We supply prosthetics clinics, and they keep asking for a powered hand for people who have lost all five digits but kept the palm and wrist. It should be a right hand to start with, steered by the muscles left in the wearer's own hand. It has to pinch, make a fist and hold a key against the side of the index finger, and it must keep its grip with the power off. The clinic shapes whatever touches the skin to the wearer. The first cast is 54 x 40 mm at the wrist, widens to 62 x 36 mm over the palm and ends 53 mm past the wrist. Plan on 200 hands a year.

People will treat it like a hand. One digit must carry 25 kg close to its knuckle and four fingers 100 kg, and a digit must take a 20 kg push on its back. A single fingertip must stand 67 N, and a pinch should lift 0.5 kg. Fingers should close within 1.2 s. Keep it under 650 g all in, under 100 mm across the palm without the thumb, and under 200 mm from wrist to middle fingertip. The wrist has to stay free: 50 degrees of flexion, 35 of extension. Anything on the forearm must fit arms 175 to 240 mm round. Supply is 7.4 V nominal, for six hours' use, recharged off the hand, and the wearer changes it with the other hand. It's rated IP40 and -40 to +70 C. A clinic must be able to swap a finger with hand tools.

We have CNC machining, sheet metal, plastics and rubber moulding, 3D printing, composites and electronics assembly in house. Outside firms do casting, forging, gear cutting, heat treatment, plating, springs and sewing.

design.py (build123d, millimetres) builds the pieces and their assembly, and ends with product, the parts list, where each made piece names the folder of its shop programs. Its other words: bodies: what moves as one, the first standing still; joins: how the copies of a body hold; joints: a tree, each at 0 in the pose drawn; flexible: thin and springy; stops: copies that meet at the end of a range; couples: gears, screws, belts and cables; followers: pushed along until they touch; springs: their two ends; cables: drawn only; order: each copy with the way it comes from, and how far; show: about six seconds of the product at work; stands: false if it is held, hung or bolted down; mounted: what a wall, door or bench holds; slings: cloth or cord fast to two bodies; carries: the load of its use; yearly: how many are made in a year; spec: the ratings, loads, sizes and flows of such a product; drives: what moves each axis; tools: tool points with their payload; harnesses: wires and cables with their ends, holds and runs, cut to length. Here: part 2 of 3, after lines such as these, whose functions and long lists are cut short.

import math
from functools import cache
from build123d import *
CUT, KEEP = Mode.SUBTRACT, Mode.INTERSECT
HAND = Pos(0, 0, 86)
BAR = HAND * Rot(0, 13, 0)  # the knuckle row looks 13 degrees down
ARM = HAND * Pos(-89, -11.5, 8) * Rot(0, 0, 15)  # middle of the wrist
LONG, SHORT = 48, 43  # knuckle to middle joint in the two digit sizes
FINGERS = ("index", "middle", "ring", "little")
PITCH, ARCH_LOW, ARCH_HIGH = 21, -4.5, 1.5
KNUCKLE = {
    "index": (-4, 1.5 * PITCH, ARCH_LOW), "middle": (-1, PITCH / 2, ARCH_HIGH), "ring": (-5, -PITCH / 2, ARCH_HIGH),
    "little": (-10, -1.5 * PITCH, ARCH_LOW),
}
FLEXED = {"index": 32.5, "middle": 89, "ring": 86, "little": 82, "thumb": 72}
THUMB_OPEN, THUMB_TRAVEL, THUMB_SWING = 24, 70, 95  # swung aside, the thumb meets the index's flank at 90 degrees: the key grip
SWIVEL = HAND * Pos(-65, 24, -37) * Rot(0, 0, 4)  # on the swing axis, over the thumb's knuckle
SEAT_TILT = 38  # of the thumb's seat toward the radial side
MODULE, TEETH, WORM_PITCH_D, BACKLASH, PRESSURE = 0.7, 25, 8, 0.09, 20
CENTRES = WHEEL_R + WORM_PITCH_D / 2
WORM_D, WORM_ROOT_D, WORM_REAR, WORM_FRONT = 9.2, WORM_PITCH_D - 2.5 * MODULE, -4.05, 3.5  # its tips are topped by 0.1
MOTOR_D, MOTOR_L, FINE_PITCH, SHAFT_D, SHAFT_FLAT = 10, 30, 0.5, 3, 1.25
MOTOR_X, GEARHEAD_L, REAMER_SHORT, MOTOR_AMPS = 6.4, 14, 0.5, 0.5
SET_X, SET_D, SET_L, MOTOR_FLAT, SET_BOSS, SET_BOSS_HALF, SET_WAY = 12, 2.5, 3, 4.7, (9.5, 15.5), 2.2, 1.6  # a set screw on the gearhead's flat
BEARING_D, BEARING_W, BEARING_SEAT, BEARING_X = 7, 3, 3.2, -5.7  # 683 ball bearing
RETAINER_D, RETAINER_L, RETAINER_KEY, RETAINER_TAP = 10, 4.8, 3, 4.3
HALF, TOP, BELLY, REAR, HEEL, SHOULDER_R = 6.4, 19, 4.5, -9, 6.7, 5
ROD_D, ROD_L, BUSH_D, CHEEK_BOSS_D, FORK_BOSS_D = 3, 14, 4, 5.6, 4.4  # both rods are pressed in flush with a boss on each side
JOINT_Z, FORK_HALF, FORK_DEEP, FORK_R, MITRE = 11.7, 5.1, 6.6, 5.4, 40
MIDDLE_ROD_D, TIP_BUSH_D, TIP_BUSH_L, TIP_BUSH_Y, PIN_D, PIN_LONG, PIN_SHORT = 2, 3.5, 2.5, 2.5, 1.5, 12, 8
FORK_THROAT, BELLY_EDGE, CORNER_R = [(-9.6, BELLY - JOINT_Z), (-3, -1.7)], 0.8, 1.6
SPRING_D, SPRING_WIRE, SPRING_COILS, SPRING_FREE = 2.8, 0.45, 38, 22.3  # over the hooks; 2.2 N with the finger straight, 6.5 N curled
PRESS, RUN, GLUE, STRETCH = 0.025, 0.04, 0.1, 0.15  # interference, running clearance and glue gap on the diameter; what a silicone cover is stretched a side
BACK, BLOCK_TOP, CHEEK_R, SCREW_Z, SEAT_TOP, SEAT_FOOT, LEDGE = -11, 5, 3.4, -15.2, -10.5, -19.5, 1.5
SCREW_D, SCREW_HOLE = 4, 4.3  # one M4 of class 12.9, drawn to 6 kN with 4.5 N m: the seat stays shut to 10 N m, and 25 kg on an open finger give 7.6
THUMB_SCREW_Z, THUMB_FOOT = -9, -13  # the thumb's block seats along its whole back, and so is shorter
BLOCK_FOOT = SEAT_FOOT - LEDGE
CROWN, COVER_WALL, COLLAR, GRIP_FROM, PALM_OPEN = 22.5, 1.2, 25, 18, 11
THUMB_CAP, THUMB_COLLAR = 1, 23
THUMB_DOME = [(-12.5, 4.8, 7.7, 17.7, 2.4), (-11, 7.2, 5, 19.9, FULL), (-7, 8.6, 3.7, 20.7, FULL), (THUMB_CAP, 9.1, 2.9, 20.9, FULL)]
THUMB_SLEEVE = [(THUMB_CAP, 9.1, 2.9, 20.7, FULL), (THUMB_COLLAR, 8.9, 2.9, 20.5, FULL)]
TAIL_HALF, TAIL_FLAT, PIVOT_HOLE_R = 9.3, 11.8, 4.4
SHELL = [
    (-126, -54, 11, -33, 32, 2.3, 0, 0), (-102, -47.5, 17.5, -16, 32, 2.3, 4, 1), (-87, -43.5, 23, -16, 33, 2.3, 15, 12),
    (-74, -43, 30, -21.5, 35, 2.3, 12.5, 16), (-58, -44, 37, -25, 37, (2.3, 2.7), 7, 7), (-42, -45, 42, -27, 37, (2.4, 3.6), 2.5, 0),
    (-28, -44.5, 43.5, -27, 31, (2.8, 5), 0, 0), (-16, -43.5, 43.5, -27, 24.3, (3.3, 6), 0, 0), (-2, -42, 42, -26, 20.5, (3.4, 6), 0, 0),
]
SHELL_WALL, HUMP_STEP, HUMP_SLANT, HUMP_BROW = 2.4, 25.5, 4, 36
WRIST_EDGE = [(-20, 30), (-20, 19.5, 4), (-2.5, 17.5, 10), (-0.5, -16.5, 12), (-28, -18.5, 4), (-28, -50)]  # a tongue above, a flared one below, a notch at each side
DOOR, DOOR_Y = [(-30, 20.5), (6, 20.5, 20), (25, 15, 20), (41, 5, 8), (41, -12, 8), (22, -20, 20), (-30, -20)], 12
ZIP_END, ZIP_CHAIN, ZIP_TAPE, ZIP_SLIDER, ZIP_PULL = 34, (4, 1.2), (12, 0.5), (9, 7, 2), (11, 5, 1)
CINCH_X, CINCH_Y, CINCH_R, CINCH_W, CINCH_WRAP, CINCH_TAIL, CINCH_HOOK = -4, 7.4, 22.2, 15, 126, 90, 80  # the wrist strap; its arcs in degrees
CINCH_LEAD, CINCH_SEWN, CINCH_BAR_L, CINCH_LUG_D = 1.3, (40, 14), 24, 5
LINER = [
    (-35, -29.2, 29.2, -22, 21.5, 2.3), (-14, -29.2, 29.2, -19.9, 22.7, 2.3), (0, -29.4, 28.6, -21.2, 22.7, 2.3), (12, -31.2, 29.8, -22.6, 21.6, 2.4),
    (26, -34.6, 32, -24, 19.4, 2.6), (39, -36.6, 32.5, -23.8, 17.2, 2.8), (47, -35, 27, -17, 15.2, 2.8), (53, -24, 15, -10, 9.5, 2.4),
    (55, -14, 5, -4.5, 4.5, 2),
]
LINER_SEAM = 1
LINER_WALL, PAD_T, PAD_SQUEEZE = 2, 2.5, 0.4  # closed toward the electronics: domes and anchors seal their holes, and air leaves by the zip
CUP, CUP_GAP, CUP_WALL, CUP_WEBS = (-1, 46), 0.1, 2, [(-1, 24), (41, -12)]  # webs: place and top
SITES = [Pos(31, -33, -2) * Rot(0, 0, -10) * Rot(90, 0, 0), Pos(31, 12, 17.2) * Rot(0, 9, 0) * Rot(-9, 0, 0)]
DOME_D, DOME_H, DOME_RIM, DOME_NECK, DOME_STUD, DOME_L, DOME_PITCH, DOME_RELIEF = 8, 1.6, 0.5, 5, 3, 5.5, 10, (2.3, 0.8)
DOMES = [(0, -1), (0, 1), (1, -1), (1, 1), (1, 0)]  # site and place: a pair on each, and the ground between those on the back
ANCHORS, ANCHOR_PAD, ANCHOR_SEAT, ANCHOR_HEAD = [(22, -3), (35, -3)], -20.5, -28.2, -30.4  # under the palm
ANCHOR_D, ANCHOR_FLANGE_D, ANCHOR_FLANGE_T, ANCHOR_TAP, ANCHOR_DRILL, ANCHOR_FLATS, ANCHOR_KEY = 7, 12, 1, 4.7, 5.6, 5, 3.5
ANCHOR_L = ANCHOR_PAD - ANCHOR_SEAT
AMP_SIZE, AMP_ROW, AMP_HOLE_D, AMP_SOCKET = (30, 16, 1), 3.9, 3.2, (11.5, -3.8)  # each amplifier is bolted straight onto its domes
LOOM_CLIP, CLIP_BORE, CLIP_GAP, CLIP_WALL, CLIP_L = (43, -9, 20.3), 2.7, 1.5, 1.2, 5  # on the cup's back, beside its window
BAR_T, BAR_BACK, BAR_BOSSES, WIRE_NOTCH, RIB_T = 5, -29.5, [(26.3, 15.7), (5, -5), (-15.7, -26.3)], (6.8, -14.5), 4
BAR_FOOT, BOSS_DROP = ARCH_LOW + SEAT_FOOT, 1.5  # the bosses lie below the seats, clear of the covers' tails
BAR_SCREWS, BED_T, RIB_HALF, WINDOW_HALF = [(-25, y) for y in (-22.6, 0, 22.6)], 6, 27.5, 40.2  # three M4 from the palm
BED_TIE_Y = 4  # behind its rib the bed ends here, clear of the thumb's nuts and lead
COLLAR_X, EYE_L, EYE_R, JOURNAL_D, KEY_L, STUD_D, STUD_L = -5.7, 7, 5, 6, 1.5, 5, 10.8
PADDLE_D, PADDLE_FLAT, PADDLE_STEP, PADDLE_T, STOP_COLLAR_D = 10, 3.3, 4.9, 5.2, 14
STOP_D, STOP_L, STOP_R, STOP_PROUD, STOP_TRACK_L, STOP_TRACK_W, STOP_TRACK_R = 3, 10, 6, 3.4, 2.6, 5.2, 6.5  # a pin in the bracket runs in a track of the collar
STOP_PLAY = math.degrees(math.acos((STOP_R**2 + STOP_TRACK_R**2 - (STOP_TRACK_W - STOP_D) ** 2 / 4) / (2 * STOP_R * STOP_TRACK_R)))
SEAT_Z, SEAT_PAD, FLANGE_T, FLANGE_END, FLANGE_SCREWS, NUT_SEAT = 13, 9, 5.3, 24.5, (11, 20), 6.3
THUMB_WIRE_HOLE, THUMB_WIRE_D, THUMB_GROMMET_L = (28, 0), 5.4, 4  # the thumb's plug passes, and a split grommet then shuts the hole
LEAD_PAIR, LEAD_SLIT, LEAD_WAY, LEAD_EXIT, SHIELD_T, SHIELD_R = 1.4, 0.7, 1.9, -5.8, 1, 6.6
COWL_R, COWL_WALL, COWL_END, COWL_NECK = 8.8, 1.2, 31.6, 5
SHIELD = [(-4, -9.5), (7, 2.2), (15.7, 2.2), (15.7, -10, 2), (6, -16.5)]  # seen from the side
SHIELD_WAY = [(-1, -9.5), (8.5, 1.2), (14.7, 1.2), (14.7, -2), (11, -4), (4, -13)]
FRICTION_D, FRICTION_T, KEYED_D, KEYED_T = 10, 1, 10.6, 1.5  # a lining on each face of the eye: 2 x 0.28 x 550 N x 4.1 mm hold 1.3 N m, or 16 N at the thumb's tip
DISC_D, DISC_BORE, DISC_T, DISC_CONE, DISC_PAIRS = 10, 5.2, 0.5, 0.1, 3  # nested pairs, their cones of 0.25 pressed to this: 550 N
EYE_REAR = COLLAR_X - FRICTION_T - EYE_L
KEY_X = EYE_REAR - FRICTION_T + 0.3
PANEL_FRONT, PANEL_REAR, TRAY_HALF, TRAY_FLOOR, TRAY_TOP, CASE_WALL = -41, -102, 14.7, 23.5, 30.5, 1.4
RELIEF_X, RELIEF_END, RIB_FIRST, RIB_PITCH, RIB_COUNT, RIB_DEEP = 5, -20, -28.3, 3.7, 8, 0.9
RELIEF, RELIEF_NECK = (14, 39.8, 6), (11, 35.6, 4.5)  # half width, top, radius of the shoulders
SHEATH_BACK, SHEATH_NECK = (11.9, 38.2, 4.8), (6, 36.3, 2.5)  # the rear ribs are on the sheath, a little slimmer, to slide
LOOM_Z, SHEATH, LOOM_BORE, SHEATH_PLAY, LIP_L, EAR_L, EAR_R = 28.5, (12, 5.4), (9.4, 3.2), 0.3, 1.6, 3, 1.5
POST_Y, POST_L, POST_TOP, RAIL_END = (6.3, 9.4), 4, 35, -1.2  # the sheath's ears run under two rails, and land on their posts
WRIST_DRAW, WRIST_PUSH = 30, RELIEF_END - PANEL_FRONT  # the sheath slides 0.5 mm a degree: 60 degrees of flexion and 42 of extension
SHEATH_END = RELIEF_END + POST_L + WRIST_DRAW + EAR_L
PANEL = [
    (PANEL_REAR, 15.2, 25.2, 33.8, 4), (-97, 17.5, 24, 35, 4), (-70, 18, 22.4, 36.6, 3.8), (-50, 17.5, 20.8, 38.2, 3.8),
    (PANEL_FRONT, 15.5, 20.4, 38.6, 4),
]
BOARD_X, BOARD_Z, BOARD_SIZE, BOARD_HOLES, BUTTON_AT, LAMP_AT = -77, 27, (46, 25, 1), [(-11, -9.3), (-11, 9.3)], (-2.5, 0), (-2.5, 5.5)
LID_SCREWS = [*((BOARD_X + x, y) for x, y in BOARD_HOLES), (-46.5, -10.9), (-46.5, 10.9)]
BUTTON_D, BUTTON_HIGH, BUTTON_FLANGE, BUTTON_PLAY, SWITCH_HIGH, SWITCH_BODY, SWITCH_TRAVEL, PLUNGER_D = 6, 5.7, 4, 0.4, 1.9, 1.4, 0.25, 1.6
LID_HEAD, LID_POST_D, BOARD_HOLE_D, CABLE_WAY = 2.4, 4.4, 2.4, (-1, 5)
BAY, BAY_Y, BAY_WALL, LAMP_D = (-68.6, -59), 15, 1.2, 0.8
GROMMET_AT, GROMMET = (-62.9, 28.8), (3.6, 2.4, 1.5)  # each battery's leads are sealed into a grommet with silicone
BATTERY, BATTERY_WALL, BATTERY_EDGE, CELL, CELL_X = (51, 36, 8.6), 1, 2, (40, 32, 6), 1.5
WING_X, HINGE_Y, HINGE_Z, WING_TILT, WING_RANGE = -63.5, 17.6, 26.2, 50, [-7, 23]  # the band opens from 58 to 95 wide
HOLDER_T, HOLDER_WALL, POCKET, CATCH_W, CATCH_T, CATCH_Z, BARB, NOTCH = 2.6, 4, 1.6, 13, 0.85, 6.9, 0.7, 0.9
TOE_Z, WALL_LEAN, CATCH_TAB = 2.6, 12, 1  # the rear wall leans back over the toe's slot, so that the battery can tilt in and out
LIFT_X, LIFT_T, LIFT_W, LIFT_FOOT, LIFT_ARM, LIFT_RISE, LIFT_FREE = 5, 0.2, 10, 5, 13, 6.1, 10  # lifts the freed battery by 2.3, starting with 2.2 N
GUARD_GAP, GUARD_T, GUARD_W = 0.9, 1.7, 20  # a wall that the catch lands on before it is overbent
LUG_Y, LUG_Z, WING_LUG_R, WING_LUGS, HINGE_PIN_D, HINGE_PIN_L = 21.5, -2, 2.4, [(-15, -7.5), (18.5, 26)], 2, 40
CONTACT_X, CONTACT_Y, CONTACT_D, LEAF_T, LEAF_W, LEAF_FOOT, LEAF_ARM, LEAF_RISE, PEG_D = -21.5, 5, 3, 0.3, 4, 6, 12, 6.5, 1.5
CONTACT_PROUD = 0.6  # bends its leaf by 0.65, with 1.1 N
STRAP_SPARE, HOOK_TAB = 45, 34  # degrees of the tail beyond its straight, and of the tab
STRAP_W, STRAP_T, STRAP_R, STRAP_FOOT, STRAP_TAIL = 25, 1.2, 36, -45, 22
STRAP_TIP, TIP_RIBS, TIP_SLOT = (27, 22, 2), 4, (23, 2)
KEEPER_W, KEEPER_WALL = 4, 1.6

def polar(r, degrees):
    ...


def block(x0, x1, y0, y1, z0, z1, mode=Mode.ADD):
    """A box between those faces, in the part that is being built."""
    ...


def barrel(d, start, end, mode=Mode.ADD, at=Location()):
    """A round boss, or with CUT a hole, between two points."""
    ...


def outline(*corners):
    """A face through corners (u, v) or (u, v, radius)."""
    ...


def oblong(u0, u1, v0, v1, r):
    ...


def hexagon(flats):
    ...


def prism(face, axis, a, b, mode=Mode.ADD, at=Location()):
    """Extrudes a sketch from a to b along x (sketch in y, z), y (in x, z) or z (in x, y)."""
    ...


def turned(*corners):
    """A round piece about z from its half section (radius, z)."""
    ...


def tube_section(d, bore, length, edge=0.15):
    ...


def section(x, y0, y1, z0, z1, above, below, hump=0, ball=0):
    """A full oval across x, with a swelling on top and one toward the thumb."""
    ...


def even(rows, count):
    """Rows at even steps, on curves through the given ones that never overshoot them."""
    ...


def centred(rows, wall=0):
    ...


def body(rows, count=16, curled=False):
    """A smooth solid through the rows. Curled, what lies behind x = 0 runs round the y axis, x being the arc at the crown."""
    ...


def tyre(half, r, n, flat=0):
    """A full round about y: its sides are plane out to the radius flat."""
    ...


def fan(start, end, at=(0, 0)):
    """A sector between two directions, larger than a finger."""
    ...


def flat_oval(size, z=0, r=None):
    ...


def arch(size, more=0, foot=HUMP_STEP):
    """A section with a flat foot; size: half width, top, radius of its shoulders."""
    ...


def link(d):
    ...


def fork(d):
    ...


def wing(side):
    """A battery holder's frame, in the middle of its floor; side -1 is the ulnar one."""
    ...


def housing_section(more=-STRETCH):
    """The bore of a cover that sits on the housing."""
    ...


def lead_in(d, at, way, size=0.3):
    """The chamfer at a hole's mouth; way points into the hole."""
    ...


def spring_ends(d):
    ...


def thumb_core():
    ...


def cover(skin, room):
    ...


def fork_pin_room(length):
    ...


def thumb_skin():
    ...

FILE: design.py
@cache
def thumb_room():
    with BuildPart() as room:
        prism(housing_section(), "x", THUMB_COLLAR - 2, SHORT)
        barrel(2 * FORK_R + 0.4, (SHORT, -HALF - 0.1, JOINT_Z), (SHORT, HALF + 0.1, JOINT_Z))
        barrel(FORK_BOSS_D + 0.4, (SHORT, -ROD_L / 2 - 0.1, JOINT_Z), (SHORT, ROD_L / 2 + 0.1, JOINT_Z))
        fork_pin_room(SHORT)
        add(thumb_core())
        block(SHORT, SHORT + FORK_R + 0.9, -FORK_HALF, FORK_HALF, JOINT_Z - 4.1, JOINT_Z + 4.3)
    return room.part


def make_thumb_cover():
    return cover(thumb_skin(), thumb_room())


@cache
def cap_skin():
    return body(centred(THUMB_DOME), 10)


@cache
def cap_room():
    with BuildPart() as room:
        prism(housing_section(), "x", REAR, THUMB_CAP + 2)
        barrel(RETAINER_D + 0.4, (BEARING_X - RETAINER_L - 0.2, 0, CENTRES), (0, 0, CENTRES))
        block(-14, THUMB_CAP + 2, -12, 12, -1, HEEL + 0.3)
    return room.part


def make_thumb_cap():
    return cover(cap_skin(), cap_room())


def make_thumb_collar():
    with BuildPart() as piece:
        add(body(centred(THUMB_SLEEVE), 3))
        prism(housing_section(0.1), "x", 0, THUMB_COLLAR + 1, CUT)
        prism(outline((0, 0), (PALM_OPEN + 3, 0), (PALM_OPEN - 1, HEEL + 0.3), (0, HEEL + 0.3)), "y", -12, 12, CUT)
        prism(flat_oval((ROD_L + 0.6, FORK_BOSS_D + 0.6), JOINT_Z, 0.3), "x", 0, THUMB_COLLAR + 1, CUT)  # passes the fork's bosses
        block(0, GRIP_FROM, 0, HALF + 1.6, HEEL - 1, CENTRES + 1.6, CUT)  # way of the motor's wires
    return piece.part


# Mounts


def bar_plan():
    """The knuckle bar from above: a seat for each finger in front, three bosses behind."""
    seats = [(BACK + x, y) for x, y, _ in (KNUCKLE[d] for d in reversed(FINGERS))]
    front = [(seats[0][0], seats[0][1] - HALF)]
    for (x0, y0), (x1, y1) in zip(seats, seats[1:]):
        step = y1 - HALF - 2 if x1 > x0 else y0 + HALF + 2
        front += [(x0, step, CORNER_R), (x1, step)] if x1 > x0 else [(x0, step), (x1, step, CORNER_R)]
    (little, y0), (ring, _), (middle, _), (index, y3) = [(x - BAR_T, y) for x, y in seats]
    back = [(index + BAR_T, y3 + HALF), (index, y3 + HALF)]
    for (start, end), before, after in zip(BAR_BOSSES, (index, middle, ring), (middle, ring, little)):
        back += [(before, start, CORNER_R), (BAR_BACK, start), (BAR_BACK, end), (after, end, CORNER_R)]
    return outline(*front, *back, (little, y0 - HALF))


def make_knuckle_bar():
    top, step = ARCH_HIGH + SEAT_TOP, PITCH - 0.5
    with BuildPart() as piece:
        prism(bar_plan(), "z", BAR_FOOT, top)
        for s in (-1, 1):
            block(BAR_BACK, 0, s * step, s * 50, ARCH_LOW + SEAT_TOP, top, CUT)
        block(BAR_BACK, 0, -WIRE_NOTCH[0], WIRE_NOTCH[0], WIRE_NOTCH[1], top, CUT)
        for d in FINGERS:
            x, y, z = KNUCKLE[d]
            barrel(SCREW_HOLE, (BAR_BACK, y, z + SCREW_Z), (0, y, z + SCREW_Z), CUT)
            if z > ARCH_LOW:
                block(BAR_BACK, x + BACK - BAR_T, y - PITCH / 2, y + PITCH / 2, top - BOSS_DROP, top, CUT)
                # the block's ledge hooks under this edge
                prism(oblong(x + BACK - LEDGE - 0.2, 9, y - HALF - 2.2, y + HALF + 2.2, CORNER_R), "z", BAR_FOOT, z + SEAT_FOOT, CUT)
        for x, y in BAR_SCREWS:
            barrel(4, (x, y, BAR_FOOT), (x, y, top), CUT)
    return piece.part


def make_thumb_spindle():
    """Axis x. The knuckle block sits on its flat, and hooks over its end."""
    stud = KEY_X - KEY_L
    with BuildPart() as piece:
        barrel(PADDLE_D, (COLLAR_X, 0, 0), (-THUMB_FOOT, 0, 0))
        barrel(STOP_COLLAR_D, (COLLAR_X, 0, 0), (COLLAR_X + STOP_TRACK_L, 0, 0))
        for d, end, edge in ((JOURNAL_D - RUN, stud, 0.2), (STUD_D, stud - STUD_L, 0.5)):
            barrel(d, (end, 0, 0), (COLLAR_X, 0, 0))
            chamfer(piece.edges().sort_by(Axis.X)[0], edge)
        block(COLLAR_X, 30, -9, 9, -9, -PADDLE_FLAT, CUT)
        for s in (-1, 1):  # two flats drive the washer
            block(-30, KEY_X, -9, 9, s * (STUD_D / 2 + 0.05), s * 9, CUT)
        block(PADDLE_STEP, 30, -9, 9, PADDLE_T - PADDLE_FLAT, 9, CUT)
        barrel(SCREW_HOLE, (-THUMB_SCREW_Z, 0, -9), (-THUMB_SCREW_Z, 0, 9), CUT)
        with BuildSketch(Plane.YZ.offset(COLLAR_X)):
            SlotArc(Edge.make_circle(STOP_TRACK_R, start_angle=90 + SEAT_TILT - THUMB_SWING + STOP_PLAY, end_angle=90 + SEAT_TILT - STOP_PLAY), STOP_TRACK_W)
        extrude(amount=STOP_TRACK_L, mode=CUT)
    return piece.part


def make_thumb_guard():
    """Covers the leads from the collar over the knuckle and along the block; its end disc grips them, and shuts the cowl."""
    pivot, face, end = BACK - PADDLE_FLAT, -HALF - GLUE, SHIELD[2][0]
    inner, outer = -HALF - LEAD_WAY, -HALF - LEAD_WAY - SHIELD_T
    with BuildPart() as piece:
        barrel(2 * SHIELD_R, (0, face, pivot), (0, outer, pivot))
        prism(outline(*SHIELD), "y", outer, face)
        barrel(2 * (SHIELD_R - SHIELD_T), (0, face, pivot), (0, inner, pivot), CUT)
        prism(fan(-165, -50, (0, pivot)), "y", inner, face, CUT)  # the leads come in here, at any flexion
        prism(outline(*SHIELD_WAY), "y", inner, face, CUT)
        barrel(2 * (COWL_R - COWL_WALL - 0.3), (end - SHIELD_T, 0, 0), (end + SHIELD_T, 0, 0))
        barrel(LEAD_PAIR, (0, LEAD_EXIT, 0), (20, LEAD_EXIT, 0), CUT, Pos(end - SHIELD_T, 0, 0))
        block(end - SHIELD_T, 20, LEAD_EXIT - LEAD_SLIT / 2, LEAD_EXIT + LEAD_SLIT / 2, 0, 9, CUT)
    return piece.part


def make_thumb_cowl():
    """In the bracket's frame: a drum round the swing axis, on a hollow neck that the bracket's flange closes behind."""
    mouth, inner = SHIELD[2][0] + 0.3 - EYE_REAR - EYE_L / 2, COWL_END - COWL_WALL
    with BuildPart() as piece:
        barrel(2 * COWL_R, (mouth, 0, 0), (COWL_END, 0, 0))
        fillet(piece.edges().sort_by(Axis.X)[-1], COWL_WALL)
        block(mouth, COWL_END, -COWL_NECK, COWL_NECK, 0, SEAT_Z)
        block(FLANGE_END + GLUE, mouth, -COWL_NECK, COWL_NECK, SEAT_Z - FLANGE_T + 0.3, SEAT_Z)
        barrel(2 * (COWL_R - COWL_WALL), (0, 0, 0), (inner, 0, 0), CUT)
        block(0, inner, -THUMB_WIRE_D / 2, THUMB_WIRE_D / 2, 0, SEAT_Z, CUT)
    return piece.part


def make_swivel_bracket():
    with BuildPart() as piece:
        block(-EYE_L / 2, EYE_L / 2, -EYE_R, EYE_R, 0, SEAT_Z)
        barrel(2 * EYE_R, (-EYE_L / 2, 0, 0), (EYE_L / 2, 0, 0))
        prism(outline((0, -EYE_R), (FLANGE_END, -EYE_R, 3), (FLANGE_END, EYE_R, 3), (0, EYE_R)), "z", SEAT_Z - FLANGE_T, SEAT_Z)
        barrel(JOURNAL_D, (-9, 0, 0), (9, 0, 0), CUT)
        barrel(STOP_D + RUN, (-9, 0, STOP_R), (9, 0, STOP_R), CUT)
        for s, x in zip((-1, 1), FLANGE_SCREWS):
            barrel(4.5, (x, 0, 0), (x, 0, SEAT_Z), CUT)
            lead_in(JOURNAL_D, (s * EYE_L / 2, 0, 0), (-s, 0, 0))
    return piece.part


def ring(d, bore, t):
    with BuildPart() as piece:
        barrel(d, (0, 0, 0), (0, 0, t))
        Hole(bore / 2)
    return piece.part


def make_swivel_washer():
    """Turns with the spindle, so that it slips on the lining and the nut stays set."""
    with BuildPart() as piece:
        add(ring(KEYED_D, JOURNAL_D + 0.1, KEYED_T))
        for s in (-1, 1):
            block(s * (STUD_D / 2 + 0.1), s * (JOURNAL_D / 2 + 0.5), -2, 2, 0, KEYED_T)
    return piece.part


def make_friction_washer():
    """A lining of the eye, notched for the stop pin."""
    with BuildPart() as piece:
        add(ring(FRICTION_D, JOURNAL_D + 0.2, FRICTION_T))
        with Locations((STOP_R, 0)):
            Hole(STOP_D / 2 + 0.1)
    return piece.part


# Socket

BRACKET = SWIVEL * Pos(EYE_REAR + EYE_L / 2, 0, 0) * Rot(SEAT_TILT, 0, 0)


def inset(rows, wall):
    """Rows of the room inside a wall."""
    near = [(rows[max(k - 1, 0)], rows[min(k + 1, len(rows) - 1)]) for k in range(len(rows))]
    return [
        (r[0], *(r[i] + wall * math.hypot(1, (b[i] - a[i]) / (b[0] - a[0])) * (1 if i % 2 else -1) for i in range(1, 5)), *r[5:])
        for r, (a, b) in zip(rows, near)
    ]


def ahead(back):
    """All that lies in front of the four knuckle seats, set back so far."""
    corners, seats = [], [KNUCKLE[d] for d in reversed(FINGERS)]
    for (x0, y0, _), (x1, _, _) in zip(seats, seats[1:]):
        step = y0 + PITCH / 2 + (0.1 - back) * math.copysign(1, x1 - x0)
        corners += [(x0 + BACK - back, step), (x1 + BACK - back, step)]
    return outline((30, -60), (corners[0][0], -60), *corners, (corners[-1][0], 60), (30, 60))


def liner_form(more=0, cuff=0):
    """The liner's shape, so much larger all round, and so much longer at the cuff."""
    rows = [(x + more * (x > CUP[1]) - cuff * (x == LINER[0][0]), y0 - more, y1 + more, z0 - more, z1 + more, n) for x, y0, y1, z0, z1, n in LINER]
    return body(rows, 24)


def amplifier_plan(more):
    return oblong(-AMP_SIZE[0] / 2 - more, AMP_SIZE[0] / 2 + 20, -AMP_SIZE[1] / 2 - AMP_ROW - more, AMP_SIZE[1] / 2 - AMP_ROW + more, 2)


def door(more=0, rear=DOOR[0][0]):
    return outline(*((max(x + more, rear), z + math.copysign(more, z), *r) for x, z, *r in DOOR))


def cinch_end(s):
    """On the wrist strap's inner face, where its bow ends; s is 1 on the back of the wrist."""
    return Pos(CINCH_X, CINCH_Y) * Rot(s * CINCH_WRAP / 2, 0, 0) * Pos(0, CINCH_R, 0)


def cinch_bar(s):
    return (cinch_end(s) * Pos(-CINCH_BAR_L / 2, 2 * STRAP_T, s * (CINCH_LEAD + STRAP_T - HINGE_PIN_D / 2))).position


def cinch_slot(more=0):
    half = CINCH_W / 2 + 0.5 + more
    return oblong(CINCH_X - half, CINCH_X + half, cinch_bar(1).Y - 2 * STRAP_T - 0.5 - more, 50, 1)


def rail():
    post, under = RELIEF_END + POST_L, LOOM_Z + SHEATH[1] / 2 + SHEATH_PLAY
    return outline(
        (RELIEF_END, HUMP_STEP - 1), (post, HUMP_STEP - 1), (post, under), (RAIL_END - 4, under), (RAIL_END, POST_TOP - 1.2), (RAIL_END, POST_TOP),
        (RELIEF_END, POST_TOP, 1.5),
    )


def liner_cup():
    """Closes round the liner and narrows with it toward the wrist, so that a pull on the fingers only squeezes the silicone."""
    (x, y, z), clip = LOOM_CLIP, CLIP_BORE / 2 + CLIP_WALL
    with BuildPart() as cup:
        add(liner_form(CUP_GAP + CUP_WALL))
        block(*CUP, -70, 70, -70, 70, KEEP)
        for u, top in CUP_WEBS:
            block(u, u + CUP_WALL, -70, 70, -70, top)
        prism(door(CUP_WALL, CUP[0]), "y", DOOR_Y, 70)  # the rim that shuts the shell's hollow round the opening
        prism(cinch_slot(CUP_WALL + STRAP_T), "z", -70, 70)
        block(-70, CUP[0], -70, 70, -70, 70, CUT)
        for at in ANCHORS:
            barrel(ANCHOR_D + 4, (*at, ANCHOR_PAD), (*at, -50))
        prism(oblong(y - clip, y + clip, z - 2 * clip, z + clip, 2), "x", x - CLIP_L / 2, x + CLIP_L / 2)
        barrel(CLIP_BORE, (x - CLIP_L / 2, y, z), (x + CLIP_L, y, z), CUT)
        block(x - CLIP_L, x + CLIP_L, y - CLIP_GAP / 2, y + CLIP_GAP / 2, z, z + clip, CUT)
        for site in SITES:
            prism(amplifier_plan(1), "z", -9, 9, CUT, site)
        add(liner_form(CUP_GAP), mode=CUT)
    return cup.part


def bar_bed():
    """In the wrist's frame. It runs from wall to wall and back to the cup's front web, so that cup and palm bear the fingers' moment together."""
    rear = BAR_BACK - RIB_T
    plan = outline((0, -50), (0, 50), (rear, 50), (rear, BED_TIE_Y), (-50, BED_TIE_Y), (-50, -50))
    with BuildPart() as bed:
        prism(plan, "z", -50, BAR_FOOT, at=ARM.inverse() * BAR)
        block(-70, CUP_WEBS[-1][0] + CUP_WALL / 2, -99, 99, -99, 99, CUT)
        add(liner_form(CUP_GAP + CUP_WALL / 2), mode=CUT)
    return bed.part

def make_shell():
    """In the hand's frame."""
    arm, bar, seat = (HAND.inverse() * at for at in (ARM, BAR, BRACKET))
    pad = oblong(-EYE_L / 2 - 3.5, COWL_END + 4.5, -EYE_R - 3.5, EYE_R + 3.5, 4)
    with BuildPart() as room:
        add(Solid.make_loft([section(*row) for row in inset(list(even(SHELL, 20)), SHELL_WALL)]))
        add(arm * liner_cup(), mode=CUT)
        prism(pad, "z", 0, SEAT_Z, CUT, seat)
        prism(ahead(SHELL_WALL), "z", -50, 50, CUT, bar)
        prism(
            outline((-60, HUMP_STEP - SHELL_WALL), (RELIEF_X + SHELL_WALL, HUMP_STEP - SHELL_WALL), (RELIEF_X + SHELL_WALL, 60), (-60, 60)), "y", -50,
            50, CUT, arm,
        )
        add(arm * bar_bed(), mode=CUT)
        rib = outline((BAR_BACK - RIB_T, -50), (BAR_BACK, -50), (BAR_BACK, WIRE_NOTCH[1] - 1), (BAR_BACK - RIB_T, WIRE_NOTCH[1] - 1))
        prism(rib, "y", -RIB_HALF, RIB_HALF, CUT, bar)
    with BuildPart() as piece:
        add(body(SHELL, 20))
        prism(ahead(0), "z", -50, 50, CUT, bar)
        step = outline((-60, HUMP_STEP), (RELIEF_X - HUMP_SLANT, HUMP_STEP, 0.6), (RELIEF_X, HUMP_BROW), (RELIEF_X, 60), (-60, 60))
        prism(step, "y", -50, 50, CUT, arm)
        prism(arch(RELIEF, 0.2), "x", RELIEF_X - HUMP_SLANT, RELIEF_X, CUT, arm)
        add(room.part, mode=CUT)
        prism(outline((-60, 30), *WRIST_EDGE, (-60, -50)), "y", -50, 50, CUT, arm)
        prism(door(), "y", DOOR_Y, 60, CUT, arm)
        prism(oblong(-RELIEF[0], RELIEF[0], HUMP_STEP - SHELL_WALL, HUMP_STEP, 0.5), "x", RELIEF_END, 0, at=arm)  # the sheath's slideway
        lane = (WING_X + WING_LUGS[1][1] + WRIST_PUSH + 1, -RELIEF[0] - 0.5)  # of the ulnar battery holder's hinge, with the wrist drawn back
        prism(outline((-30, lane[1]), (*lane, 1), (lane[0] + 8, -35), (-30, -35)), "z", 10, 40, CUT, arm)
        for s in (-1, 1):
            prism(rail(), "y", s * POST_Y[0], s * POST_Y[1], at=arm)
            (x, y, z), r = cinch_bar(s), CINCH_LUG_D / 2
            lug = outline((y - 7, z + s * 0.5), (y - 7, z + s * r), (y + r, z + s * r, 2), (y + r, z - s * r, 2), (y, z - s * r))
            prism(lug, "x", x, x + CINCH_BAR_L + 1, at=arm)
            prism(Pos(0, min(s, 0) * STRAP_T) * cinch_slot(), "z", 0, s * 40, CUT, arm)  # the lower slot also passes the hook tab
            barrel(HINGE_PIN_D, (x - 9, y, z), (x + CINCH_BAR_L, y, z), CUT, arm)
        prism(arch(RELIEF_NECK), "x", 0, RELIEF_X + SHELL_WALL + 1, CUT, arm)
        for d in FINGERS:  # a window for each knuckle cover and its stretch of the bar
            x, y, z = KNUCKLE[d]
            add(bar * Pos(x, y, z) * tyre(TAIL_HALF + 0.45, CROWN + 1.4, 2.9, TAIL_FLAT), mode=CUT)
            prism(oblong(max(y - PITCH, -WINDOW_HALF), min(y + PITCH, WINDOW_HALF), BAR_FOOT, z + SEAT_TOP + 0.5, 0.4), "x", x + BACK - 6, 0, CUT, bar)
            if z == ARCH_LOW:
                prism(oblong(y - HALF - 0.3, y + HALF + 0.3, z + BLOCK_FOOT - 0.3, z, 0.3), "x", x + BACK - LEDGE - 0.3, 0, CUT, bar)
        for x, y in BAR_SCREWS:
            barrel(4.5, (x, y, -50), (x, y, BAR_FOOT), CUT, bar)
            barrel(8.4, (x, y, -50), (x, y, BAR_FOOT - BED_T), CUT, bar)
        prism(pad, "z", SEAT_Z, SEAT_Z + SEAT_PAD, at=seat)
        prism(oblong(-EYE_L / 2 - 1, COWL_END + 2.8, -EYE_R - 1, EYE_R + 1, 1), "z", -9, SEAT_Z, CUT, seat)
        for x in FLANGE_SCREWS:
            barrel(4.5, (x, 0, 0), (x, 0, SEAT_Z + SEAT_PAD), CUT, seat)
            prism(Pos(x, 0) * Rot(0, 0, 30) * hexagon(7.3), "z", SEAT_Z + NUT_SEAT, SEAT_Z + 20, CUT, seat)  # the nuts drop in from the cup
        barrel(THUMB_WIRE_D, (*THUMB_WIRE_HOLE, 0), (*THUMB_WIRE_HOLE, SEAT_Z + SEAT_PAD + 1), CUT, seat)
        for at in ANCHORS:
            barrel(ANCHOR_D + 0.4, (*at, ANCHOR_SEAT + ANCHOR_KEY - 0.3), (*at, 0), CUT, arm)
            long, wide = ANCHOR_D / 2 + 0.2, ANCHOR_FLATS / 2 + 0.15
            prism(Pos(*at) * oblong(-long, long, -wide, wide, 1), "z", ANCHOR_SEAT, 0, CUT, arm)
            barrel(3.4, (*at, -50), (*at, 0), CUT, arm)
            barrel(6.4, (*at, -50), (*at, ANCHOR_HEAD), CUT, arm)
    return piece.part


@cache
def liner_skin():
    cuff, reach = LINER[0], DOME_PITCH + DOME_D / 2
    with BuildPart() as skin:
        add(liner_form())
        block(cuff[0], CUP[0] - 3, cuff[1] - 0.3, 0, LINER_SEAM - 0.3, LINER_SEAM + 0.3)  # the seam along the cuff
        for site in SITES:
            prism(oblong(-reach, reach, -DOME_D / 2, DOME_D / 2, 3), "z", -PAD_T - 2, 0, at=site)
            prism(amplifier_plan(0.5), "z", 0, 9, CUT, site)
    return skin.part


@cache
def liner_room():
    """Its wall is thicker, and flat inside, under the domes and round the anchors."""
    ramp = lambda x, z, rise: outline((x - 12, z + rise), (x, z, 12), (70, z), (70, z + 3 * rise), (x - 12, z + 3 * rise))
    with BuildPart() as room:
        add(liner_form(-LINER_WALL, 2))
        for site in SITES:
            prism(ramp(-AMP_SIZE[0] / 2 - 1, -PAD_T, 4), "y", -25, 25, CUT, site)
        prism(ramp(ANCHORS[0][0] - ANCHOR_FLANGE_D / 2 - 2, ANCHOR_PAD, -3), "y", -40, 40, CUT)
    return room.part


def zip_strip(width, mode=Mode.ADD):
    """The zip's course along the thumb's side, so wide."""
    half = width / 2
    prism(oblong(LINER[0][0] - 9, ZIP_END + half / 2, LINER_SEAM - half, LINER_SEAM + half, 0.9 * half), "y", DOOR_Y, 50, mode)


def liner_holes():
    with BuildPart() as holes:
        for site, k in DOMES:
            barrel(DOME_NECK, (k * DOME_PITCH, 0, -PAD_T - 1), (k * DOME_PITCH, 0, 1), at=SITES[site])
        for at in ANCHORS:
            barrel(ANCHOR_D - 2 * STRETCH, (*at, ANCHOR_SEAT), (*at, ANCHOR_PAD + 1))
            barrel(ANCHOR_FLANGE_D, (*at, ANCHOR_PAD - ANCHOR_FLANGE_T), (*at, ANCHOR_PAD + 1))
        zip_strip(ZIP_CHAIN[0])
    return holes.part


def make_liner():
    with BuildPart() as piece:
        add(liner_skin())
        add(liner_room(), mode=CUT)
        add(liner_holes(), mode=CUT)
    return piece.part


def make_electrode_dome():
    """Its nut clamps the amplifier's gilded pad on the neck's shoulder, metal on metal."""
    shoulder, r, relief = PAD_T - PAD_SQUEEZE, DOME_STUD / 2, DOME_RELIEF[0] / 2
    with BuildPart() as piece:
        with BuildSketch(Plane.XZ):
            with BuildLine():
                Polyline(
                    (0, -DOME_H), (0, DOME_L), (r - 0.3, DOME_L), (r, DOME_L - 0.3), (r, shoulder + DOME_RELIEF[1]), (relief, shoulder + DOME_RELIEF[1]),
                    (relief, shoulder), (DOME_NECK / 2, shoulder), (DOME_NECK / 2, 0), (DOME_D / 2, 0), (DOME_D / 2, -DOME_RIM),
                )
                TangentArc((0, -DOME_H), (DOME_D / 2, -DOME_RIM), tangent=(1, 0))
            make_face()
        revolve(axis=Axis.Z)
    return piece.part


def make_liner_anchor():
    """Closed toward the skin, and flush with the liner. It bottoms in a slot of the shell, which holds it by its flats while the screw is turned."""
    r, rim, under = ANCHOR_D / 2, ANCHOR_FLANGE_D / 2, ANCHOR_L - ANCHOR_FLANGE_T
    with BuildPart() as piece:
        add(
            turned(
                (1.5, 0), (r - 0.3, 0), (r, 0.3), (r, under), (rim, under), (rim, ANCHOR_L - 0.4), (rim - 0.4, ANCHOR_L), (0, ANCHOR_L),
                (0, ANCHOR_DRILL + 0.45), (1.25, ANCHOR_DRILL), (1.25, ANCHOR_TAP), (1.5, ANCHOR_TAP),
            )
        )
        for s in (-1, 1):
            block(-9, 9, s * ANCHOR_FLATS / 2, s * 9, 0, ANCHOR_KEY, CUT)
    return piece.part


def side_grooves(size, foot):
    """One row of ribs runs along the sides of strain relief and sheath."""
    groove = oblong(-20, 20, 0, size[1] - 1.4, 1) - arch((size[0] - RIB_DEEP, size[1] - 0.4, size[2]), foot=foot)
    for k in range(RIB_COUNT):
        prism(groove, "x", RIB_FIRST + k * RIB_PITCH - 0.7, RIB_FIRST + k * RIB_PITCH + 0.7, CUT)


def relief_skin():
    """An arch over the sheath, free to lift and bend with it; its bead snaps in behind the shell's wall."""
    wall = RELIEF_X + SHELL_WALL
    with BuildPart() as skin:
        prism(arch(RELIEF), "x", RELIEF_END, RELIEF_X)
        side_grooves(RELIEF, HUMP_STEP)
        prism(arch(RELIEF_NECK), "x", RELIEF_X, wall)
        prism(arch(RELIEF_NECK, 0.6), "x", wall, wall + LIP_L)
    return skin.part


def relief_room():
    with BuildPart() as room:
        prism(arch((POST_Y[1], LOOM_Z + SHEATH[1] / 2, EAR_R), SHEATH_PLAY, foot=0), "x", RELIEF_END, RELIEF_X + 9)  # the ears just pass
        prism(arch(SHEATH_BACK, SHEATH_PLAY, foot=0), "x", RELIEF_END - 2, RELIEF_X - LIP_L)
    return room.part


def make_strain_relief():
    return cover(relief_skin(), relief_room())


def sheath_skin():
    """A slim tube that bends over the wrist, with a full back that runs into the strain relief, and a lip bonded in behind the centre housing's wall."""
    inside, foot, half, nose = PANEL_FRONT - CASE_WALL, LOOM_Z - SHEATH[1] / 2, SHEATH[0] / 2, RELIEF_END + 2
    with BuildPart() as skin:
        prism(arch(SHEATH_BACK, foot=foot), "x", PANEL_FRONT, RELIEF_END + 0.3)
        side_grooves(SHEATH_BACK, foot)
        add(Solid.make_loft([(Plane.YZ.offset(x) * arch(SHEATH_BACK, more, foot - more)).outer_wire() for x, more in ((RELIEF_END + 0.3, 0), (nose, -1.2))]))
        for s in (-1, 1):  # it passes over the posts
            block(PANEL_FRONT, nose, s * half, s * (POST_Y[1] + SHEATH_PLAY), 0, POST_TOP + SHEATH_PLAY, CUT)
        prism(flat_oval(SHEATH, LOOM_Z), "x", PANEL_FRONT, SHEATH_END)
        prism(flat_oval((2 * POST_Y[1], SHEATH[1]), LOOM_Z, EAR_R), "x", SHEATH_END - EAR_L, SHEATH_END)
        prism(arch(SHEATH_NECK, foot=foot), "x", inside, PANEL_FRONT)
        prism(arch((SHEATH_NECK[0] + 2, SHEATH_NECK[1] + 0.3, SHEATH_NECK[2]), foot=foot), "x", inside - LIP_L, inside)
    return skin.part


def sheath_room():
    with BuildPart() as room:
        prism(flat_oval(LOOM_BORE, LOOM_Z), "x", PANEL_FRONT - 5, SHEATH_END + 2)
        prism(arch(SHEATH_NECK, -1.2, LOOM_Z - LOOM_BORE[1] / 2), "x", PANEL_FRONT - 5, RELIEF_END)
    return room.part


def make_sheath():
    return cover(sheath_skin(), sheath_room())


# Band

BOARD_TOP = BOARD_Z + BOARD_SIZE[2]
BUTTON_X, LEAF_X = BOARD_X + BUTTON_AT[0], CONTACT_X + LEAF_ARM
STRAP_X = (WING_LUGS[0][1] + WING_LUGS[1][0]) / 2


def make_centre_housing():
    inner = TRAY_HALF - CASE_WALL
    with BuildPart() as piece:
        prism(oblong(PANEL_REAR, PANEL_FRONT, -TRAY_HALF, TRAY_HALF, 2.5), "z", TRAY_FLOOR, TRAY_TOP)
        prism(oblong(BAY[0] - BAY_WALL, BAY[1] + BAY_WALL, -BAY_Y - BAY_WALL, BAY_Y + BAY_WALL, 1), "z", TRAY_FLOOR, TRAY_TOP)  # bays round the battery joints
        for s in (-1, 1):
            for x in (WING_X + WING_LUGS[0][1] + 0.2, WING_X + WING_LUGS[1][0] - 6.2):  # hinge knuckles
                barrel(2 * WING_LUG_R, (x, s * HINGE_Y, HINGE_Z), (x + 6, s * HINGE_Y, HINGE_Z))
                block(x, x + 6, s * inner, s * HINGE_Y, HINGE_Z - 2, HINGE_Z + 2)
            barrel(HINGE_PIN_D + 0.4, (PANEL_REAR, s * HINGE_Y, HINGE_Z), (0, s * HINGE_Y, HINGE_Z), CUT)
        prism(oblong(PANEL_REAR + CASE_WALL, PANEL_FRONT - CASE_WALL, -inner, inner, 1.1), "z", TRAY_FLOOR + CASE_WALL, TRAY_TOP, CUT)
        block(*BAY, -BAY_Y, BAY_Y, BOARD_Z, TRAY_TOP, CUT)
        (x, z), r = GROMMET_AT, GROMMET[0] / 2
        prism(oblong(x - r, x + r, z - r, 40, r - 0.05), "y", -BAY_Y - BAY_WALL, BAY_Y + BAY_WALL, CUT)
        prism(arch(SHEATH_NECK, foot=LOOM_Z - SHEATH[1] / 2), "x", PANEL_FRONT - 3, PANEL_FRONT, CUT)
        barrel(4, (BUTTON_X, 0, TRAY_FLOOR), (BUTTON_X, 0, BOARD_Z))
        block(BOARD_X + BOARD_SIZE[0] / 2 - 2, BOARD_X + BOARD_SIZE[0] / 2, -inner, inner, TRAY_FLOOR, BOARD_Z)
        for k, (x, y) in enumerate(LID_SCREWS):
            barrel(6.4, (x, y, TRAY_FLOOR), (x, y, BOARD_Z if k < len(BOARD_HOLES) else BOARD_TOP))
            barrel(2.4, (x, y, TRAY_FLOOR), (x, y, TRAY_TOP), CUT)
            barrel(4.5, (x, y, TRAY_FLOOR), (x, y, TRAY_FLOOR + LID_HEAD), CUT)
    return piece.part


def make_centre_lid():
    rows = [(x + CASE_WALL * ((x == PANEL_REAR) - (x == PANEL_FRONT)), TRAY_HALF, *rest) for x, _, *rest in PANEL]
    with BuildPart() as room:
        add(body(centred(rows, CASE_WALL), 9))
        for x, y in LID_SCREWS:
            barrel(LID_POST_D, (x, y, BOARD_TOP), (x, y, 40), CUT)
        barrel(BUTTON_D + 3, (BUTTON_X, 0, BOARD_TOP + SWITCH_HIGH + BUTTON_FLANGE + BUTTON_PLAY), (BUTTON_X, 0, 40), CUT)
    with BuildPart() as piece:
        add(body(centred(PANEL), 14))
        add(room.part, mode=CUT)
        block(PANEL_REAR - 1, 0, -20, 20, 0, TRAY_TOP, CUT)
        for x, y in LID_SCREWS:
            barrel(LID_POST_D, (x, y, BOARD_TOP), (x, y, TRAY_TOP))
            barrel(1.7, (x, y, BOARD_TOP), (x, y, BOARD_TOP + 5), CUT)
        prism(arch(SHEATH_NECK), "x", PANEL_FRONT - 2, PANEL_FRONT + 1, CUT)
        barrel(BUTTON_D + 0.6, (BUTTON_X, 0, TRAY_TOP), (BUTTON_X, 0, 40), CUT)
        barrel(LAMP_D, (BOARD_X + LAMP_AT[0], LAMP_AT[1], TRAY_TOP), (BOARD_X + LAMP_AT[0], LAMP_AT[1], 40), CUT)
    return piece.part


def make_power_button():
    """Stands on the board's switch; its flange keeps it in, and its top lies below the lid's, safe from knocks."""
    r = BUTTON_D / 2
    return turned(
        (0, 0), (1.2, 0), (1.2, 2), (r + 1, 3), (r + 1, BUTTON_FLANGE), (r, BUTTON_FLANGE), (r, BUTTON_HIGH - 0.4), (r - 0.4, BUTTON_HIGH),
        (0, BUTTON_HIGH),
    )


def make_main_board():
    with BuildPart() as piece:
        with BuildSketch():
            RectangleRounded(*BOARD_SIZE[:2], 1)
            with Locations(*BOARD_HOLES):
                Circle(BOARD_HOLE_D / 2, mode=CUT)
        extrude(amount=BOARD_SIZE[2])
    return piece.part


def make_amplifier_board():
    with BuildPart() as piece:
        with BuildSketch():
            RectangleRounded(*AMP_SIZE[:2], 1)
            with Locations(*((k * DOME_PITCH, AMP_ROW) for k in (-1, 0, 1))):
                Circle(AMP_HOLE_D / 2, mode=CUT)
        extrude(amount=AMP_SIZE[2])
    return piece.part


def make_battery_holder():
    x, y, z = BATTERY[0] / 2, BATTERY[1] / 2, BATTERY[2]
    rear, catch = -x - HOLDER_WALL, x - NOTCH + 0.1
    with BuildPart() as piece:
        prism(oblong(rear, x + 0.5, -y, y, 2), "z", -HOLDER_T, z)
        chamfer(piece.edges().group_by(Axis.Z)[-1], 1.5)
        block(-x - 0.1, 40, -30, 30, 0, 20, CUT)
        block(-x - 1.2, -x, -CATCH_W / 2 - 0.2, CATCH_W / 2 + 0.2, 0, TOE_Z, CUT)  # takes the battery's toe
        prism(Pos(-x - 0.1, TOE_Z) * outline((0, 0), (1, 0), (1, z), polar(z, 90 + WALL_LEAN)), "y", -30, 30, CUT)
        for s in (-1, 1):
            for a, b in WING_LUGS:
                barrel(2 * WING_LUG_R, (a, s * LUG_Y, LUG_Z), (b, s * LUG_Y, LUG_Z))
                block(a, b, s * (y - 3), s * LUG_Y, -HOLDER_T, 0)
                block(a, b, s * (y + 0.15), s * (y + 1.3), -1, 1.2)
            barrel(HINGE_PIN_D, (rear, s * LUG_Y, LUG_Z), (40, s * LUG_Y, LUG_Z), CUT)
        prism(oblong(CONTACT_X - 2.5, CABLE_WAY[1], -9, 9, 2), "z", -POCKET, 0, CUT)
        block(*CABLE_WAY, -y, y, -POCKET, 0, CUT)
        block(CABLE_WAY[1], catch - 0.8, -LIFT_W / 2 - 0.4, LIFT_W / 2 + 0.4, -POCKET, 0, CUT)
        for s in (-1, 1):
            for at in ((LEAF_X + 2.5, s * CONTACT_Y), (LIFT_X + LIFT_FOOT / 2, s * LIFT_W / 4)):
                barrel(PEG_D, (*at, -POCKET), (*at, -0.6))
        guard = catch + CATCH_T + GUARD_GAP
        block(x - 2, guard, -GUARD_W / 2, GUARD_W / 2, -HOLDER_T, 0)
        prism(oblong(guard, guard + GUARD_T, -GUARD_W / 2 - 0.6, GUARD_W / 2 + 0.6, 0.5), "z", -HOLDER_T, CATCH_Z - 0.4)
        block(catch - 0.8, guard, -CATCH_W / 2 - 0.8, CATCH_W / 2 + 0.8, -POCKET, 0, CUT)
        tab = [(catch + CATCH_T, z - 0.6), (catch + CATCH_T + CATCH_TAB, z + CATCH_TAB), (catch + CATCH_TAB - 0.2, z + CATCH_TAB)]
        barb = [(catch - 0.1 - BARB, CATCH_Z + 0.3), (catch - 0.1 - BARB, CATCH_Z), (catch, CATCH_Z)]
        prism(outline((catch, -POCKET), (catch + CATCH_T, -POCKET), *tab, *barb), "y", -CATCH_W / 2, CATCH_W / 2)
    return piece.part


def battery_plan(inside=0):
    x, y = BATTERY[0] / 2 - inside, BATTERY[1] / 2 - inside
    return oblong(-x, x - (NOTCH + 0.9) * bool(inside), -y, y, 2.5 - inside)


def make_battery_case():
    x, z, half = BATTERY[0] / 2, BATTERY[2], CATCH_W / 2 + 0.4
    with BuildPart() as room:
        prism(battery_plan(BATTERY_WALL + 0.4), "z", 0, z - BATTERY_WALL)
        chamfer(room.edges().group_by(Axis.Z)[-1], 1)
        prism(battery_plan(BATTERY_WALL), "z", 0, BATTERY_WALL)
    with BuildPart() as piece:
        prism(battery_plan(), "z", 0, z)
        chamfer(piece.edges().group_by(Axis.Z)[-1], BATTERY_EDGE)
        fillet(piece.edges().group_by(Axis.Z)[-1], 2)
        add(room.part, mode=CUT)
        block(x - NOTCH, x, -half, half, 0, z, CUT)
        block(x - NOTCH - 1, x, -half, half, CATCH_Z - 0.15, z, CUT)
        block(-x - 0.8, -x, -CATCH_W / 2, CATCH_W / 2, 1, 2.5)
        prism(oblong(5 - x, 6.2 - x, -2.5, 2.5, 0.5), "z", z - 0.3, z, CUT)  # thin place over the charge lamp
    return piece.part


def make_battery_floor():
    with BuildPart() as piece:
        prism(battery_plan(BATTERY_WALL + 0.1), "z", 0, BATTERY_WALL)
        with Locations((CONTACT_X, -CONTACT_Y), (CONTACT_X, CONTACT_Y)):
            Hole(CONTACT_D / 2)
    return piece.part


def make_contact_stud():
    r, top = (CONTACT_D - GLUE) / 2, BATTERY_WALL
    return turned((0, -CONTACT_PROUD), (r - 0.3, -CONTACT_PROUD), (r, 0.3 - CONTACT_PROUD), (r, top), (r + 0.7, top), (r + 0.7, top + 0.6), (0, top + 0.6))


def folded_strip(t, runs):
    """The side of a strip that starts at the origin along +u, its underside on v = 0. Runs are lengths, or (angle, inner radius) for a bend."""
    at, heading, sides = Vector(0, t / 2), 0, ([], [])
    across = lambda degrees: Vector(polar(1, degrees + 90))
    for run in runs:
        if isinstance(run, tuple):
            angle, r = run[0], math.copysign(run[1] + t / 2, run[0])
            spots = [(at + (across(heading) - across(h)) * r, h) for h in (heading, heading + angle / 2, heading + angle)]
        else:
            spots = [(at, heading), (at + Vector(polar(run, heading)), heading)]
        for side, s in zip(sides, (-1, 1)):
            points = [p + across(h) * (s * t / 2) for p, h in spots]
            side.append(Edge.make_line(*points) if len(points) == 2 else Edge.make_three_point_arc(*points))
        at, heading = spots[-1]
    return Face(Wire([*sides[0], *sides[1], Edge.make_line(sides[0][0] @ 0, sides[1][0] @ 0), Edge.make_line(sides[0][-1] @ 1, sides[1][-1] @ 1)]))


LEAF_RUNS, LIFT_RUNS = [LEAF_FOOT, (LEAF_RISE, 1), LEAF_ARM], [LIFT_FOOT, (LIFT_RISE, 1), LIFT_ARM]


def make_contact_leaf():
    with BuildPart() as piece:
        prism(folded_strip(LEAF_T, LEAF_RUNS), "y", -LEAF_W / 2, LEAF_W / 2)
        barrel(PEG_D, (LEAF_FOOT - 2.5, 0, 0), (LEAF_FOOT - 2.5, 0, 1), CUT)
    return piece.part


def make_lift_leaf():
    with BuildPart() as piece:
        prism(folded_strip(LIFT_T, LIFT_RUNS), "y", -LIFT_W / 2, LIFT_W / 2)
        for s in (-1, 1):
            barrel(PEG_D + 0.1, (LIFT_FOOT / 2, s * LIFT_W / 4, 0), (LIFT_FOOT / 2, s * LIFT_W / 4, 1), CUT)
    return piece.part


def strap_lay():
    """The strap's slope at the bars, its straight length there, and where its ulnar end lies in the wrist's frame."""
    bar = (ARM.inverse() * wing(-1) * Pos(STRAP_X, -LUG_Y, LUG_Z)).position
    across, down, play = -bar.Y, bar.Z - STRAP_FOOT - STRAP_R, STRAP_T - HINGE_PIN_D / 2
    apart = STRAP_R + 2 * STRAP_T
    straight = math.sqrt(across**2 + down**2 - apart**2)
    slope = math.degrees(math.atan2(down, across) + math.atan2(apart, straight))
    return slope, straight - play, Pos(bar) * Rot(0, 0, -90) * Rot(0, -slope, 0) * Pos(-play - STRAP_TAIL, 0, -2 * STRAP_T)


STRAP_SLOPE, STRAP_STRAIGHT, STRAP_AT = strap_lay()
STRAP_RUNS = [
    STRAP_TAIL, (180, STRAP_T), STRAP_STRAIGHT, (-2 * STRAP_SLOPE, STRAP_R), STRAP_STRAIGHT, (180, STRAP_T), STRAP_STRAIGHT,
    (STRAP_SPARE, STRAP_R + 3 * STRAP_T),
]


def make_strap():
    """25 mm loop-faced webbing, folded back round a bar at each end."""
    with BuildPart() as piece:
        prism(folded_strip(STRAP_T, STRAP_RUNS), "y", -STRAP_W / 2, STRAP_W / 2)
    return piece.part


CINCH_RUNS = [
    CINCH_LEAD, CINCH_SEWN, CINCH_LEAD, (180, STRAP_T), CINCH_LEAD, (-CINCH_WRAP, CINCH_R), CINCH_LEAD, (180, STRAP_T), CINCH_LEAD,
    (CINCH_TAIL, CINCH_R + 3 * STRAP_T),
]


def cinch_place():
    """Where the wrist strap's sewn end lies in the wrist's frame."""
    angle, r = CINCH_SEWN[0], CINCH_SEWN[1] + STRAP_T
    bend = cinch_end(1) * Plane((0, 4 * STRAP_T, 0), x_dir=(0, 0, 1), z_dir=(0, -1, 0)).location
    return bend * Pos(0, 0, r) * Rot(0, angle, 0) * Pos(-CINCH_LEAD, 0, -r)


def make_wrist_strap():
    """15 mm loop-faced webbing, sewn round the upper bar and drawn back round the lower one: it shuts the shell's ring behind the hand."""
    with BuildPart() as piece:
        prism(folded_strip(STRAP_T, CINCH_RUNS), "y", -CINCH_W / 2, CINCH_W / 2)
    return piece.part


def tip_slots():
    pitch = (STRAP_TIP[1] + TIP_SLOT[1]) / TIP_RIBS
    return [k * pitch - TIP_SLOT[1] / 2 for k in range(1, TIP_RIBS)]


def make_strap_tip():
    """The ribbed grip on the ulnar tail."""
    with BuildPart() as piece:
        with BuildSketch():
            add(oblong(0, STRAP_TIP[1], -STRAP_TIP[0] / 2, STRAP_TIP[0] / 2, 1.5))
            with Locations(*((x, 0) for x in tip_slots())):
                SlotOverall(*TIP_SLOT, rotation=90, mode=CUT)
        extrude(amount=STRAP_TIP[2])
    return piece.part


KEEPER_EYE = (STRAP_TIP[0], STRAP_TIP[2] + 4 * STRAP_T)


def make_strap_keeper():
    """A rubber loop round strap and grip, that holds the ulnar tail down."""
    with BuildPart() as piece:
        with BuildSketch():
            RectangleRounded(*(v + 2 * KEEPER_WALL for v in KEEPER_EYE), KEEPER_WALL)
            Rectangle(*KEEPER_EYE, mode=CUT)
        extrude(amount=KEEPER_W)
    return piece.part


# Bought parts


def make_gearmotor():
    """Axis z, the shaft toward -z."""
    with BuildPart() as piece:
        barrel(MOTOR_D - RUN, (0, 0, 0), (0, 0, MOTOR_L))
        chamfer(piece.edges().filter_by(GeomType.CIRCLE), 0.7)
        block(-MOTOR_D, -MOTOR_FLAT, -3, 3, SET_X - MOTOR_X - 1.5, SET_X - MOTOR_X + 1.5, CUT)
        barrel(SHAFT_D + RUN, (0, 0, -3), (0, 0, 3), CUT)
        add(Pos(0, 0, GEARHEAD_L) * ring(MOTOR_D + 1, MOTOR_D - 0.5, 0.3), mode=CUT)
    return piece.part


def make_gearmotor_shaft():
    with BuildPart() as piece:
        barrel(SHAFT_D - 0.01, (0, 0, BEARING_X - BEARING_SEAT), (0, 0, MOTOR_X + 2.95))
        chamfer(piece.edges().sort_by(Axis.Z)[0], 0.3)
        block(SHAFT_FLAT - 0.005, 3, -3, 3, -12, WORM_FRONT + 0.3, CUT)
    return piece.part


def make_cell():
    with BuildPart() as piece:
        block(CELL_X - CELL[0] / 2, CELL_X + CELL[0] / 2, -CELL[1] / 2, CELL[1] / 2, 0, CELL[2])
        fillet(piece.edges().filter_by(Axis.X), 1.5)
        for s in (-1, 1):  # nickel tabs
            block(CONTACT_X - 1.5, CELL_X, s * CONTACT_Y - 1.5, s * CONTACT_Y + 1.5, 0.6, 0.8)
    return piece.part


def make_power_switch():
    with BuildPart() as piece:
        block(-1.4, 1.4, -2.1, 2.1, 0, SWITCH_BODY)
        barrel(PLUNGER_D + RUN, (0, 0, 0.3), (0, 0, SWITCH_BODY), CUT)
    return piece.part


def make_switch_plunger():
    with BuildPart() as piece:
        barrel(PLUNGER_D, (0, 0, 0.3 + SWITCH_TRAVEL), (0, 0, SWITCH_HIGH))
    return piece.part


def make_disc_spring():
    """As it sits, pressed."""
    return turned((DISC_D / 2, 0), (DISC_D / 2, DISC_T), (DISC_BORE / 2, DISC_CONE + DISC_T), (DISC_BORE / 2, DISC_CONE))


def hook_tab(r, width, start, arc):
    """Axis x, in the middle of its strap's bow."""
    with BuildPart() as piece:
        with BuildSketch(Plane.XY.rotated((start, 0, 0))):
            with Locations((0, r + 2 * STRAP_T)):
                Rectangle(width - 2, 2 * STRAP_T)
        revolve(axis=Axis.X, revolution_arc=arc)
    return piece.part


def make_hook_tab():
    return hook_tab(STRAP_R, STRAP_W, STRAP_SLOPE - 90 - STRAP_SPARE, HOOK_TAB)


def make_wrist_hook_tab():
    return hook_tab(CINCH_R, CINCH_W, CINCH_TAIL - CINCH_HOOK - CINCH_WRAP / 2, CINCH_HOOK)


def make_zip():
    """Shut, with its slider at the cuff: the tapes lie on the liner, the chain in its slit, clear of the skin."""
    cuff, side = LINER[0][0], LINER[0][2]
    with BuildPart() as under:
        add(liner_form(0, 2))
        zip_strip(ZIP_CHAIN[0], CUT)
    with BuildPart() as piece:
        add(liner_form(ZIP_TAPE[1]))
        zip_strip(ZIP_TAPE[0], KEEP)
        add(under.part, mode=CUT)
        add(liner_form(-ZIP_CHAIN[1], 2), mode=CUT)
        (long, wide, high), (pull, grip, thick) = ZIP_SLIDER, ZIP_PULL
        prism(oblong(cuff + 1, cuff + 1 + long, LINER_SEAM - wide / 2, LINER_SEAM + wide / 2, 2), "y", side, side + high)
        prism(oblong(cuff + 7, cuff + 7 + pull, LINER_SEAM - grip / 2, LINER_SEAM + grip / 2, 2), "y", side + high - thick / 2, side + high + thick / 2)
    return piece.part

def make_hook_and_loop():
    with BuildPart() as piece:
        block(2, STRAP_TAIL - 4, 1 - STRAP_W / 2, STRAP_W / 2 - 1, STRAP_T, 3 * STRAP_T)
    return piece.part


def screw(d, length, head, key):
    """head: its half section, from the shank out and up."""
    top = head[-1][1]
    with BuildPart() as piece:
        add(turned((0, -length), (0.38 * d, -length), (d / 2, 0.12 * d - length), *head, (0, top)))
        prism(hexagon(key), "z", top - 0.4 * d, top, CUT)
    return piece.part


def cap_screw(d, length, head_d, key):
    return screw(d, length, [(d / 2, 0), (head_d / 2, 0), (head_d / 2, 0.9 * d), (head_d / 2 - 0.1 * d, d)], key)


def button_screw(d, length, key):
    return screw(d, length, [(d / 2, 0), (0.95 * d, 0), (0.95 * d, 0.08 * d), (0.86 * d, 0.22 * d), (0.39 * d, 0.55 * d)], key)


def nut(d, flats, high, collar=0):
    with BuildPart() as piece:
        prism(hexagon(flats), "z", 0, high)
        add(turned((0, 0), (flats / 2, 0), (flats, high / 2), (flats / 2, high), (0, high)), mode=KEEP)
        if collar:
            add(Solid.make_cone(0.47 * flats, 0.4 * flats, collar, Plane((0, 0, high))))
        Hole(d / 2)
    return piece.part


def dowel(d, length):
    with BuildPart() as piece:
        barrel(d, (0, 0, 0), (0, 0, length))
        chamfer(piece.edges().filter_by(GeomType.CIRCLE), 0.1 * d)
    return piece.part


def spring_pin(d, length):
    with BuildPart() as piece:
        add(turned(*tube_section(d, 0.6 * d, length)))
        block(-0.06 * d, 0.06 * d, 0, d, 0, length, CUT)
    return piece.part


# Places


def along_x(x, y=0, z=0, way=1):
    return Plane((x, y, z), x_dir=(0, 0, 1), z_dir=(way, 0, 0)).location


def along_y(x, y, z=0, way=1):
    return Plane((x, y, z), x_dir=(0, 0, 1), z_dir=(0, way, 0)).location


def across(at, length):
    return along_y(at[0], -length / 2, at[1])


def drive_line(d, x):
    return link(d) * along_x(x, 0, CENTRES)


def worm_line(d, x=0):
    return drive_line(d, x) * Rot(0, 0, TEETH * FLEXED[d])


def spring_place(d):
    a, b = spring_ends(d)
    return Plane(a, x_dir=fork(d).y_axis.direction.cross(b - a), z_dir=b - a).offset(-PIN_D / 2 - SPRING_WIRE).location
